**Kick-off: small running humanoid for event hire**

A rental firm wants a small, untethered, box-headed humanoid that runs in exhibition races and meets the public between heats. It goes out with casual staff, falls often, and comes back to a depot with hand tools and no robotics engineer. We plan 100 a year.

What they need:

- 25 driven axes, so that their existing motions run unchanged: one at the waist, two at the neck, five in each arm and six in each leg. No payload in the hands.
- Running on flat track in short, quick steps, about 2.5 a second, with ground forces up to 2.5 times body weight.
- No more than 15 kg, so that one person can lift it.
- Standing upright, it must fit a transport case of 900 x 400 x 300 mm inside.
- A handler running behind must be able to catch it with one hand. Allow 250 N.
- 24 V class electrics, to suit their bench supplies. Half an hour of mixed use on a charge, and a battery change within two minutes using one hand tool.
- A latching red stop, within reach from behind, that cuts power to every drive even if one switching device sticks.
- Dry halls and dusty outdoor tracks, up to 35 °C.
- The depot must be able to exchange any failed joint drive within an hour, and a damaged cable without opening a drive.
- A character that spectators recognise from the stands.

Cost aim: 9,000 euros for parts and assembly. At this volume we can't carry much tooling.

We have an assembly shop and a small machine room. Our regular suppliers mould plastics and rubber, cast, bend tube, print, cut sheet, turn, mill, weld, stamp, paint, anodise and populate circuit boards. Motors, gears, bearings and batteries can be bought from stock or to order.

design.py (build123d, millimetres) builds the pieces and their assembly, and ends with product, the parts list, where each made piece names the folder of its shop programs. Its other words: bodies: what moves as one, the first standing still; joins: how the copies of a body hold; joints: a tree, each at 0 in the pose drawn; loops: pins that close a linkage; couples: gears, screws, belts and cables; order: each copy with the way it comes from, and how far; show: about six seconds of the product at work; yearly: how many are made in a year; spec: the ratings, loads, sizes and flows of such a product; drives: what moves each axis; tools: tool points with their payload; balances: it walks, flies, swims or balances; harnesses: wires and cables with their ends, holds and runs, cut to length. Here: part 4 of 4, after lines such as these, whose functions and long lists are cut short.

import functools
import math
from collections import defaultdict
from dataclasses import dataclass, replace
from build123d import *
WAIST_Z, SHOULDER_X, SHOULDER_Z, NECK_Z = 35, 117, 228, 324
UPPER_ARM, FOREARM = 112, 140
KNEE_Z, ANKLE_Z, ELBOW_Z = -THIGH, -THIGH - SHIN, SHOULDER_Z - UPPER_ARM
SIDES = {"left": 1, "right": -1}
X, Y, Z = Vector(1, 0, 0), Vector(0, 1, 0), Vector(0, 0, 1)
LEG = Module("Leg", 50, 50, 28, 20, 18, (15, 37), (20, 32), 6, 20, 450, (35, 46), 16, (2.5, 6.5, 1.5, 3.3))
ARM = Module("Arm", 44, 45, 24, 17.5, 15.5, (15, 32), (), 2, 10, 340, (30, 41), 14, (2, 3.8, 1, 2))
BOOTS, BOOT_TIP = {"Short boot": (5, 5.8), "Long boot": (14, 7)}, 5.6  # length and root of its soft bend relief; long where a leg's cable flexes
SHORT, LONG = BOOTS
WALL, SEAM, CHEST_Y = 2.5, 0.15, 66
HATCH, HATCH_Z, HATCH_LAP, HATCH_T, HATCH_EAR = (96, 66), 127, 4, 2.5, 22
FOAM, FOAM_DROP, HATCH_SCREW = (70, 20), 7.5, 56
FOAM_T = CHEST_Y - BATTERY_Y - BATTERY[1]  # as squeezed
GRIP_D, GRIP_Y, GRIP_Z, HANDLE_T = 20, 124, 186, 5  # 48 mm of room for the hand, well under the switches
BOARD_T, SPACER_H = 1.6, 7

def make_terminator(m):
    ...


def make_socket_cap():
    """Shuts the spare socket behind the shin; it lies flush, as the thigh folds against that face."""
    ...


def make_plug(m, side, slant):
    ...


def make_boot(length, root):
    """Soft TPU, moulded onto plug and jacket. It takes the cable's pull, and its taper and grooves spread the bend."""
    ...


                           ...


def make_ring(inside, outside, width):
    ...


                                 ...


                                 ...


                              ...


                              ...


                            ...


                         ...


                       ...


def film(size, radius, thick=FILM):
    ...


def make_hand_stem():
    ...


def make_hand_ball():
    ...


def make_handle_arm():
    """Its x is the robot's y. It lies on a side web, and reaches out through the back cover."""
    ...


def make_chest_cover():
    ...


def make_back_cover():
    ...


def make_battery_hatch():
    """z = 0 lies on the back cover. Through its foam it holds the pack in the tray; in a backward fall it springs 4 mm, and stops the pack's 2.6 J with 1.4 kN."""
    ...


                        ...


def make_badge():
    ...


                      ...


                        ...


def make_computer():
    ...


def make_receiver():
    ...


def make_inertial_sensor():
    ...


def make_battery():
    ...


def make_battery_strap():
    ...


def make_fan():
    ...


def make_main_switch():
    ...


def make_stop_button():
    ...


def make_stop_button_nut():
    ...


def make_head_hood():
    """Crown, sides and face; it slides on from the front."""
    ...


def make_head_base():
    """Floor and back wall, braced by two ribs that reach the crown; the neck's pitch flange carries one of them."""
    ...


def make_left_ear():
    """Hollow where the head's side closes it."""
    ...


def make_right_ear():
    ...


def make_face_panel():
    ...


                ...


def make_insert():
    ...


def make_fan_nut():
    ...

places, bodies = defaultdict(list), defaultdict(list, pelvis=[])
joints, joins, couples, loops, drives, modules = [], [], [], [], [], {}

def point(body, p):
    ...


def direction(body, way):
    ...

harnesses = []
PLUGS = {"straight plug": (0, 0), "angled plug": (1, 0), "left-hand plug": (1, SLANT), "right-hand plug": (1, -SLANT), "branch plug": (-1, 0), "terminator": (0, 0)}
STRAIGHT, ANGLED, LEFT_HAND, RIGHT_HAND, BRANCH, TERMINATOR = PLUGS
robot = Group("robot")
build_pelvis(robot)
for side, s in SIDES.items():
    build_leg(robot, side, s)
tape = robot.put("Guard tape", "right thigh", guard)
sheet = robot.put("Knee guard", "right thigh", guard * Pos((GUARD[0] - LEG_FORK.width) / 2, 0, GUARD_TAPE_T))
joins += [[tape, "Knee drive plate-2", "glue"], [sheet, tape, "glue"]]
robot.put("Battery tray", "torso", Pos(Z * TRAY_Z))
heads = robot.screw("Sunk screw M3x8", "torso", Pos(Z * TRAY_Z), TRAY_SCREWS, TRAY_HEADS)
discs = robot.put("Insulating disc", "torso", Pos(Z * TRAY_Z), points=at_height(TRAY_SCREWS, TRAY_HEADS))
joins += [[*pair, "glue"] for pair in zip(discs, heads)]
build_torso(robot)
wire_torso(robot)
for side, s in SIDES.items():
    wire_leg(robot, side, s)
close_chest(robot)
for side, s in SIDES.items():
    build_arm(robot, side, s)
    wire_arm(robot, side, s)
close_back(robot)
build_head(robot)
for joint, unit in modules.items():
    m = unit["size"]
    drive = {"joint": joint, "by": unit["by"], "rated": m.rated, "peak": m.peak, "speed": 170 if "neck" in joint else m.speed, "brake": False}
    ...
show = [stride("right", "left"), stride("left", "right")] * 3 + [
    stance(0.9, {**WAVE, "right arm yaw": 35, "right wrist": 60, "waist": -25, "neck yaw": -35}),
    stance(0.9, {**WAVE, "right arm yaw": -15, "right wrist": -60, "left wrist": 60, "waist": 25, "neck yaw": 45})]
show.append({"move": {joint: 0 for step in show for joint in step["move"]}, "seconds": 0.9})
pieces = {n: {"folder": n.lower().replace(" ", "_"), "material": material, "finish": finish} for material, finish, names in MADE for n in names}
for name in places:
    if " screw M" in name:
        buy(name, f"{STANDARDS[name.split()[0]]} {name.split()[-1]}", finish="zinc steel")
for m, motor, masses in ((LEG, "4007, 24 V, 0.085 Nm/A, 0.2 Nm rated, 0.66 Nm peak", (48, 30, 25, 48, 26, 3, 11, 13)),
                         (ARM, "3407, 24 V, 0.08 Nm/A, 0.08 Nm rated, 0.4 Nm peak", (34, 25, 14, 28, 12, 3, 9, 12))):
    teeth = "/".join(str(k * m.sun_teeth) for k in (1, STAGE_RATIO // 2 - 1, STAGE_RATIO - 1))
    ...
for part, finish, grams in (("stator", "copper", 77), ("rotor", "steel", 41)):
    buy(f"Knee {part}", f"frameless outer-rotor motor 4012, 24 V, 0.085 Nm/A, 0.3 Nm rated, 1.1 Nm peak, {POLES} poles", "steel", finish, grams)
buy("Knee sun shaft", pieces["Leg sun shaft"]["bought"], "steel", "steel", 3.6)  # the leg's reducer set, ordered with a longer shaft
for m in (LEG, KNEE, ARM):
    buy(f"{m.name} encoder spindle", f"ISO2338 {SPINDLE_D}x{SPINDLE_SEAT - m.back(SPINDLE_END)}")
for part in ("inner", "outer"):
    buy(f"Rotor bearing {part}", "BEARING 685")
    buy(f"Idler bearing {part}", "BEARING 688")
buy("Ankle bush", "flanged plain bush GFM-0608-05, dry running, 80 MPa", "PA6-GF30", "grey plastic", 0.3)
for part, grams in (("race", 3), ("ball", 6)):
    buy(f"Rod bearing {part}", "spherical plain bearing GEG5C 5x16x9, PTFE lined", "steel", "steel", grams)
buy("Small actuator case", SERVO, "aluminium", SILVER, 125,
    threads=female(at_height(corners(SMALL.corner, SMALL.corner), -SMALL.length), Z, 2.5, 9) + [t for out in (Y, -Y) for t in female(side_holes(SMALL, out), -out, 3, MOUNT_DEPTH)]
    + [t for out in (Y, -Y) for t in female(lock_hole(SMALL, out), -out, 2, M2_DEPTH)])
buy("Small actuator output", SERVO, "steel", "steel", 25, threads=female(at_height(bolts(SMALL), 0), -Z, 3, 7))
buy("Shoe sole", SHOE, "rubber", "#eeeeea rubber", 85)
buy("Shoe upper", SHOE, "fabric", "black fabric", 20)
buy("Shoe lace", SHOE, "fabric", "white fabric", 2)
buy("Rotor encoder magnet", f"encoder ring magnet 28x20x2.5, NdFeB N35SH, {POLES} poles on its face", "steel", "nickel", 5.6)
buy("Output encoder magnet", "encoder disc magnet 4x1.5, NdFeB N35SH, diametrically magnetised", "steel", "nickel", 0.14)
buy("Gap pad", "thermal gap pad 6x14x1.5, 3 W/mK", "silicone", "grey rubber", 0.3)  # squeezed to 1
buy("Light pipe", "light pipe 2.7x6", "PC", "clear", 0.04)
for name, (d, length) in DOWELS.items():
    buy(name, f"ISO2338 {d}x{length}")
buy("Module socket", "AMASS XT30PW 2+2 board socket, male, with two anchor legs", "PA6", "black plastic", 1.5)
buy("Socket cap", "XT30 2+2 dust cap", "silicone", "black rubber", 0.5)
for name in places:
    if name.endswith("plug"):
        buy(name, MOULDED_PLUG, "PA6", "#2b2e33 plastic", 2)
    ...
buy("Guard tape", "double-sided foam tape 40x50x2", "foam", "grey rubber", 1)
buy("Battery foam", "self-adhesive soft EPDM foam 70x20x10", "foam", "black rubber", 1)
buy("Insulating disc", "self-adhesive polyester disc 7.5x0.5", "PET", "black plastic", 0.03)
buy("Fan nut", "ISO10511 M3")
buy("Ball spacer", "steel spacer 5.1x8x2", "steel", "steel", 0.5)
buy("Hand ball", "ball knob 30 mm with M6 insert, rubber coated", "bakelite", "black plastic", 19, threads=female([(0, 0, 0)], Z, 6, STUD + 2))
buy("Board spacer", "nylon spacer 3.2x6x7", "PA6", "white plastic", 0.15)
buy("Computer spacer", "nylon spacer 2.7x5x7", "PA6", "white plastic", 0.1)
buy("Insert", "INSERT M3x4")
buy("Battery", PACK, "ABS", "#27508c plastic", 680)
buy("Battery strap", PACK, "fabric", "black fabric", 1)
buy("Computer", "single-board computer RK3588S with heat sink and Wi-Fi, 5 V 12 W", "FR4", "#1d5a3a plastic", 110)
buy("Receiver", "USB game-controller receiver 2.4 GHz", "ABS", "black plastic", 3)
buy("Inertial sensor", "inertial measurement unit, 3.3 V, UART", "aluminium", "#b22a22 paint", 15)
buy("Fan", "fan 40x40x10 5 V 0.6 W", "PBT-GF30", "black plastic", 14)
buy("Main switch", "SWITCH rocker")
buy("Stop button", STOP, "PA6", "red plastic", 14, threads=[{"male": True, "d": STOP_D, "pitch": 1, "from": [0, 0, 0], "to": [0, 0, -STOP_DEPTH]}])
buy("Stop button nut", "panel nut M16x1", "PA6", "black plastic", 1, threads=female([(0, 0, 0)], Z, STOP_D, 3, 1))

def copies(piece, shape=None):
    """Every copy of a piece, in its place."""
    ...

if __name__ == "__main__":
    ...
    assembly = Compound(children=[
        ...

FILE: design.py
        *copies("Handle arm", make_handle_arm()),  # Handle arm
        *copies("Button screw M4x12"),  # Button screw M4x12
        *copies("Button screw M5x16"),  # Button screw M5x16
        *copies("Board spacer", make_ring(3.2, 6, SPACER_H)),  # Board spacer
        *copies("Bus board", make_bus_board()),  # Bus board
        *copies("Button screw M3x12"),  # Button screw M3x12
        *copies("Computer", make_computer()),  # Computer
        *copies("Computer spacer", make_ring(2.7, 5, SPACER_H)),  # Computer spacer
        *copies("Button screw M2.5x12"),  # Button screw M2.5x12
        *copies("Power board", make_power_board()),  # Power board
        *copies("Receiver", make_receiver()),  # Receiver
        *copies("Inertial sensor", make_inertial_sensor()),  # Inertial sensor
        *copies("Arm stub cover", make_arm_stub_cover()),  # Arm stub cover
        *copies("Arm saddle", make_arm_saddle()),  # Arm saddle
        *copies("Shoulder bridge", make_shoulder_bridge()),  # Shoulder bridge
        *copies("Elbow bridge", make_elbow_bridge()),  # Elbow bridge
        *copies("Hand stem", make_hand_stem()),  # Hand stem
        *copies("Hand ball", make_hand_ball()),  # Hand ball
        *copies("Elbow drive plate", make_elbow_drive_plate()),  # Elbow drive plate
        *copies("Elbow idler plate", make_elbow_idler_plate()),  # Elbow idler plate
        *copies("Shoulder drive plate", make_shoulder_drive_plate()),  # Shoulder drive plate
        *copies("Shoulder idler plate", make_shoulder_idler_plate()),  # Shoulder idler plate
        *copies("Leg straight plug", make_plug(LEG, *PLUGS[STRAIGHT])),  # Leg straight plug
        *copies("Leg angled plug", make_plug(LEG, *PLUGS[ANGLED])),  # Leg angled plug
        *copies("Leg left-hand plug", make_plug(LEG, *PLUGS[LEFT_HAND])),  # Leg left-hand plug
        *copies("Leg right-hand plug", make_plug(LEG, *PLUGS[RIGHT_HAND])),  # Leg right-hand plug
        *copies("Arm straight plug", make_plug(ARM, *PLUGS[STRAIGHT])),  # Arm straight plug
        *copies("Arm angled plug", make_plug(ARM, *PLUGS[ANGLED])),  # Arm angled plug
        *copies("Arm branch plug", make_plug(ARM, *PLUGS[BRANCH])),  # Arm branch plug
        *copies("Short boot", make_boot(*BOOTS[SHORT])),  # Short boot
        *copies("Long boot", make_boot(*BOOTS[LONG])),  # Long boot
        *copies("Leg terminator", make_terminator(LEG)),  # Leg terminator
        *copies("Socket cap", make_socket_cap()),  # Socket cap
        *copies("Arm terminator", make_terminator(ARM)),  # Arm terminator
        *copies("Cap screw M2x6"),  # Cap screw M2x6
        *copies("Chest cover", make_chest_cover()),  # Chest cover
        *copies("Insert", make_insert()),  # Insert
        *copies("Badge", make_badge()),  # Badge
        *copies("Number card", make_number_card()),  # Number card
        *copies("Back cover", make_back_cover()),  # Back cover
        *copies("Fan", make_fan()),  # Fan
        *copies("Button screw M3x18"),  # Button screw M3x18
        *copies("Fan nut", make_fan_nut()),  # Fan nut
        *copies("Main switch", make_main_switch()),  # Main switch
        *copies("Stop button", make_stop_button()),  # Stop button
        *copies("Stop button nut", make_stop_button_nut()),  # Stop button nut
        *copies("Battery", make_battery()),  # Battery
        *copies("Battery strap", make_battery_strap()),  # Battery strap
        *copies("Battery hatch", make_battery_hatch()),  # Battery hatch
        *copies("Cap screw M4x50"),  # Cap screw M4x50
        *copies("Battery foam", film(FOAM, 1, FOAM_T)),  # Battery foam
        *copies("Head base", make_head_base()),  # Head base
        *copies("Button screw M3x10"),  # Button screw M3x10
        *copies("Head hood", make_head_hood()),  # Head hood
        *copies("Face panel", make_face_panel()),  # Face panel
        *copies("Eye", make_eye()),  # Eye
        *copies("Left ear", make_left_ear()),  # Left ear
        *copies("Right ear", make_right_ear()),  # Right ear
    ])

product = {
    "name": "Small box-head running humanoid",
    "yearly": 100,
    "pieces": pieces,
    "bodies": bodies,
    "joins": joins,
    "joints": joints,
    "loops": loops,
    "couples": couples,
    "drives": drives,
    "tools": [{"on": f"Hand ball-{k}", "at": point(f"{side} hand", (s * SHOULDER_X, 0, ELBOW_Z - FOREARM)), "payload_kg": 0} for k, (side, s) in enumerate(SIDES.items(), 1)],
    "balances": True,
    "harnesses": harnesses,
    "order": robot.steps,
    "show": show,
    "spec": {"grams": 13000, "volts": 24,
             "loads": [{"on": "Handle-1", "newtons": 250, "way": direction("torso", (0, 0.6, 0.8)),  # caught by the handle, at twice its weight
                        "at": point("torso", (0, GRIP_Y, GRIP_Z - GRIP_D / 2))},
                       {"on": "Battery hatch-1", "newtons": 1400, "way": direction("torso", Y),  # the pack, in a backward fall
                        "at": point("torso", (0, CHEST_Y, HATCH_Z - FOAM_DROP))}]},
}
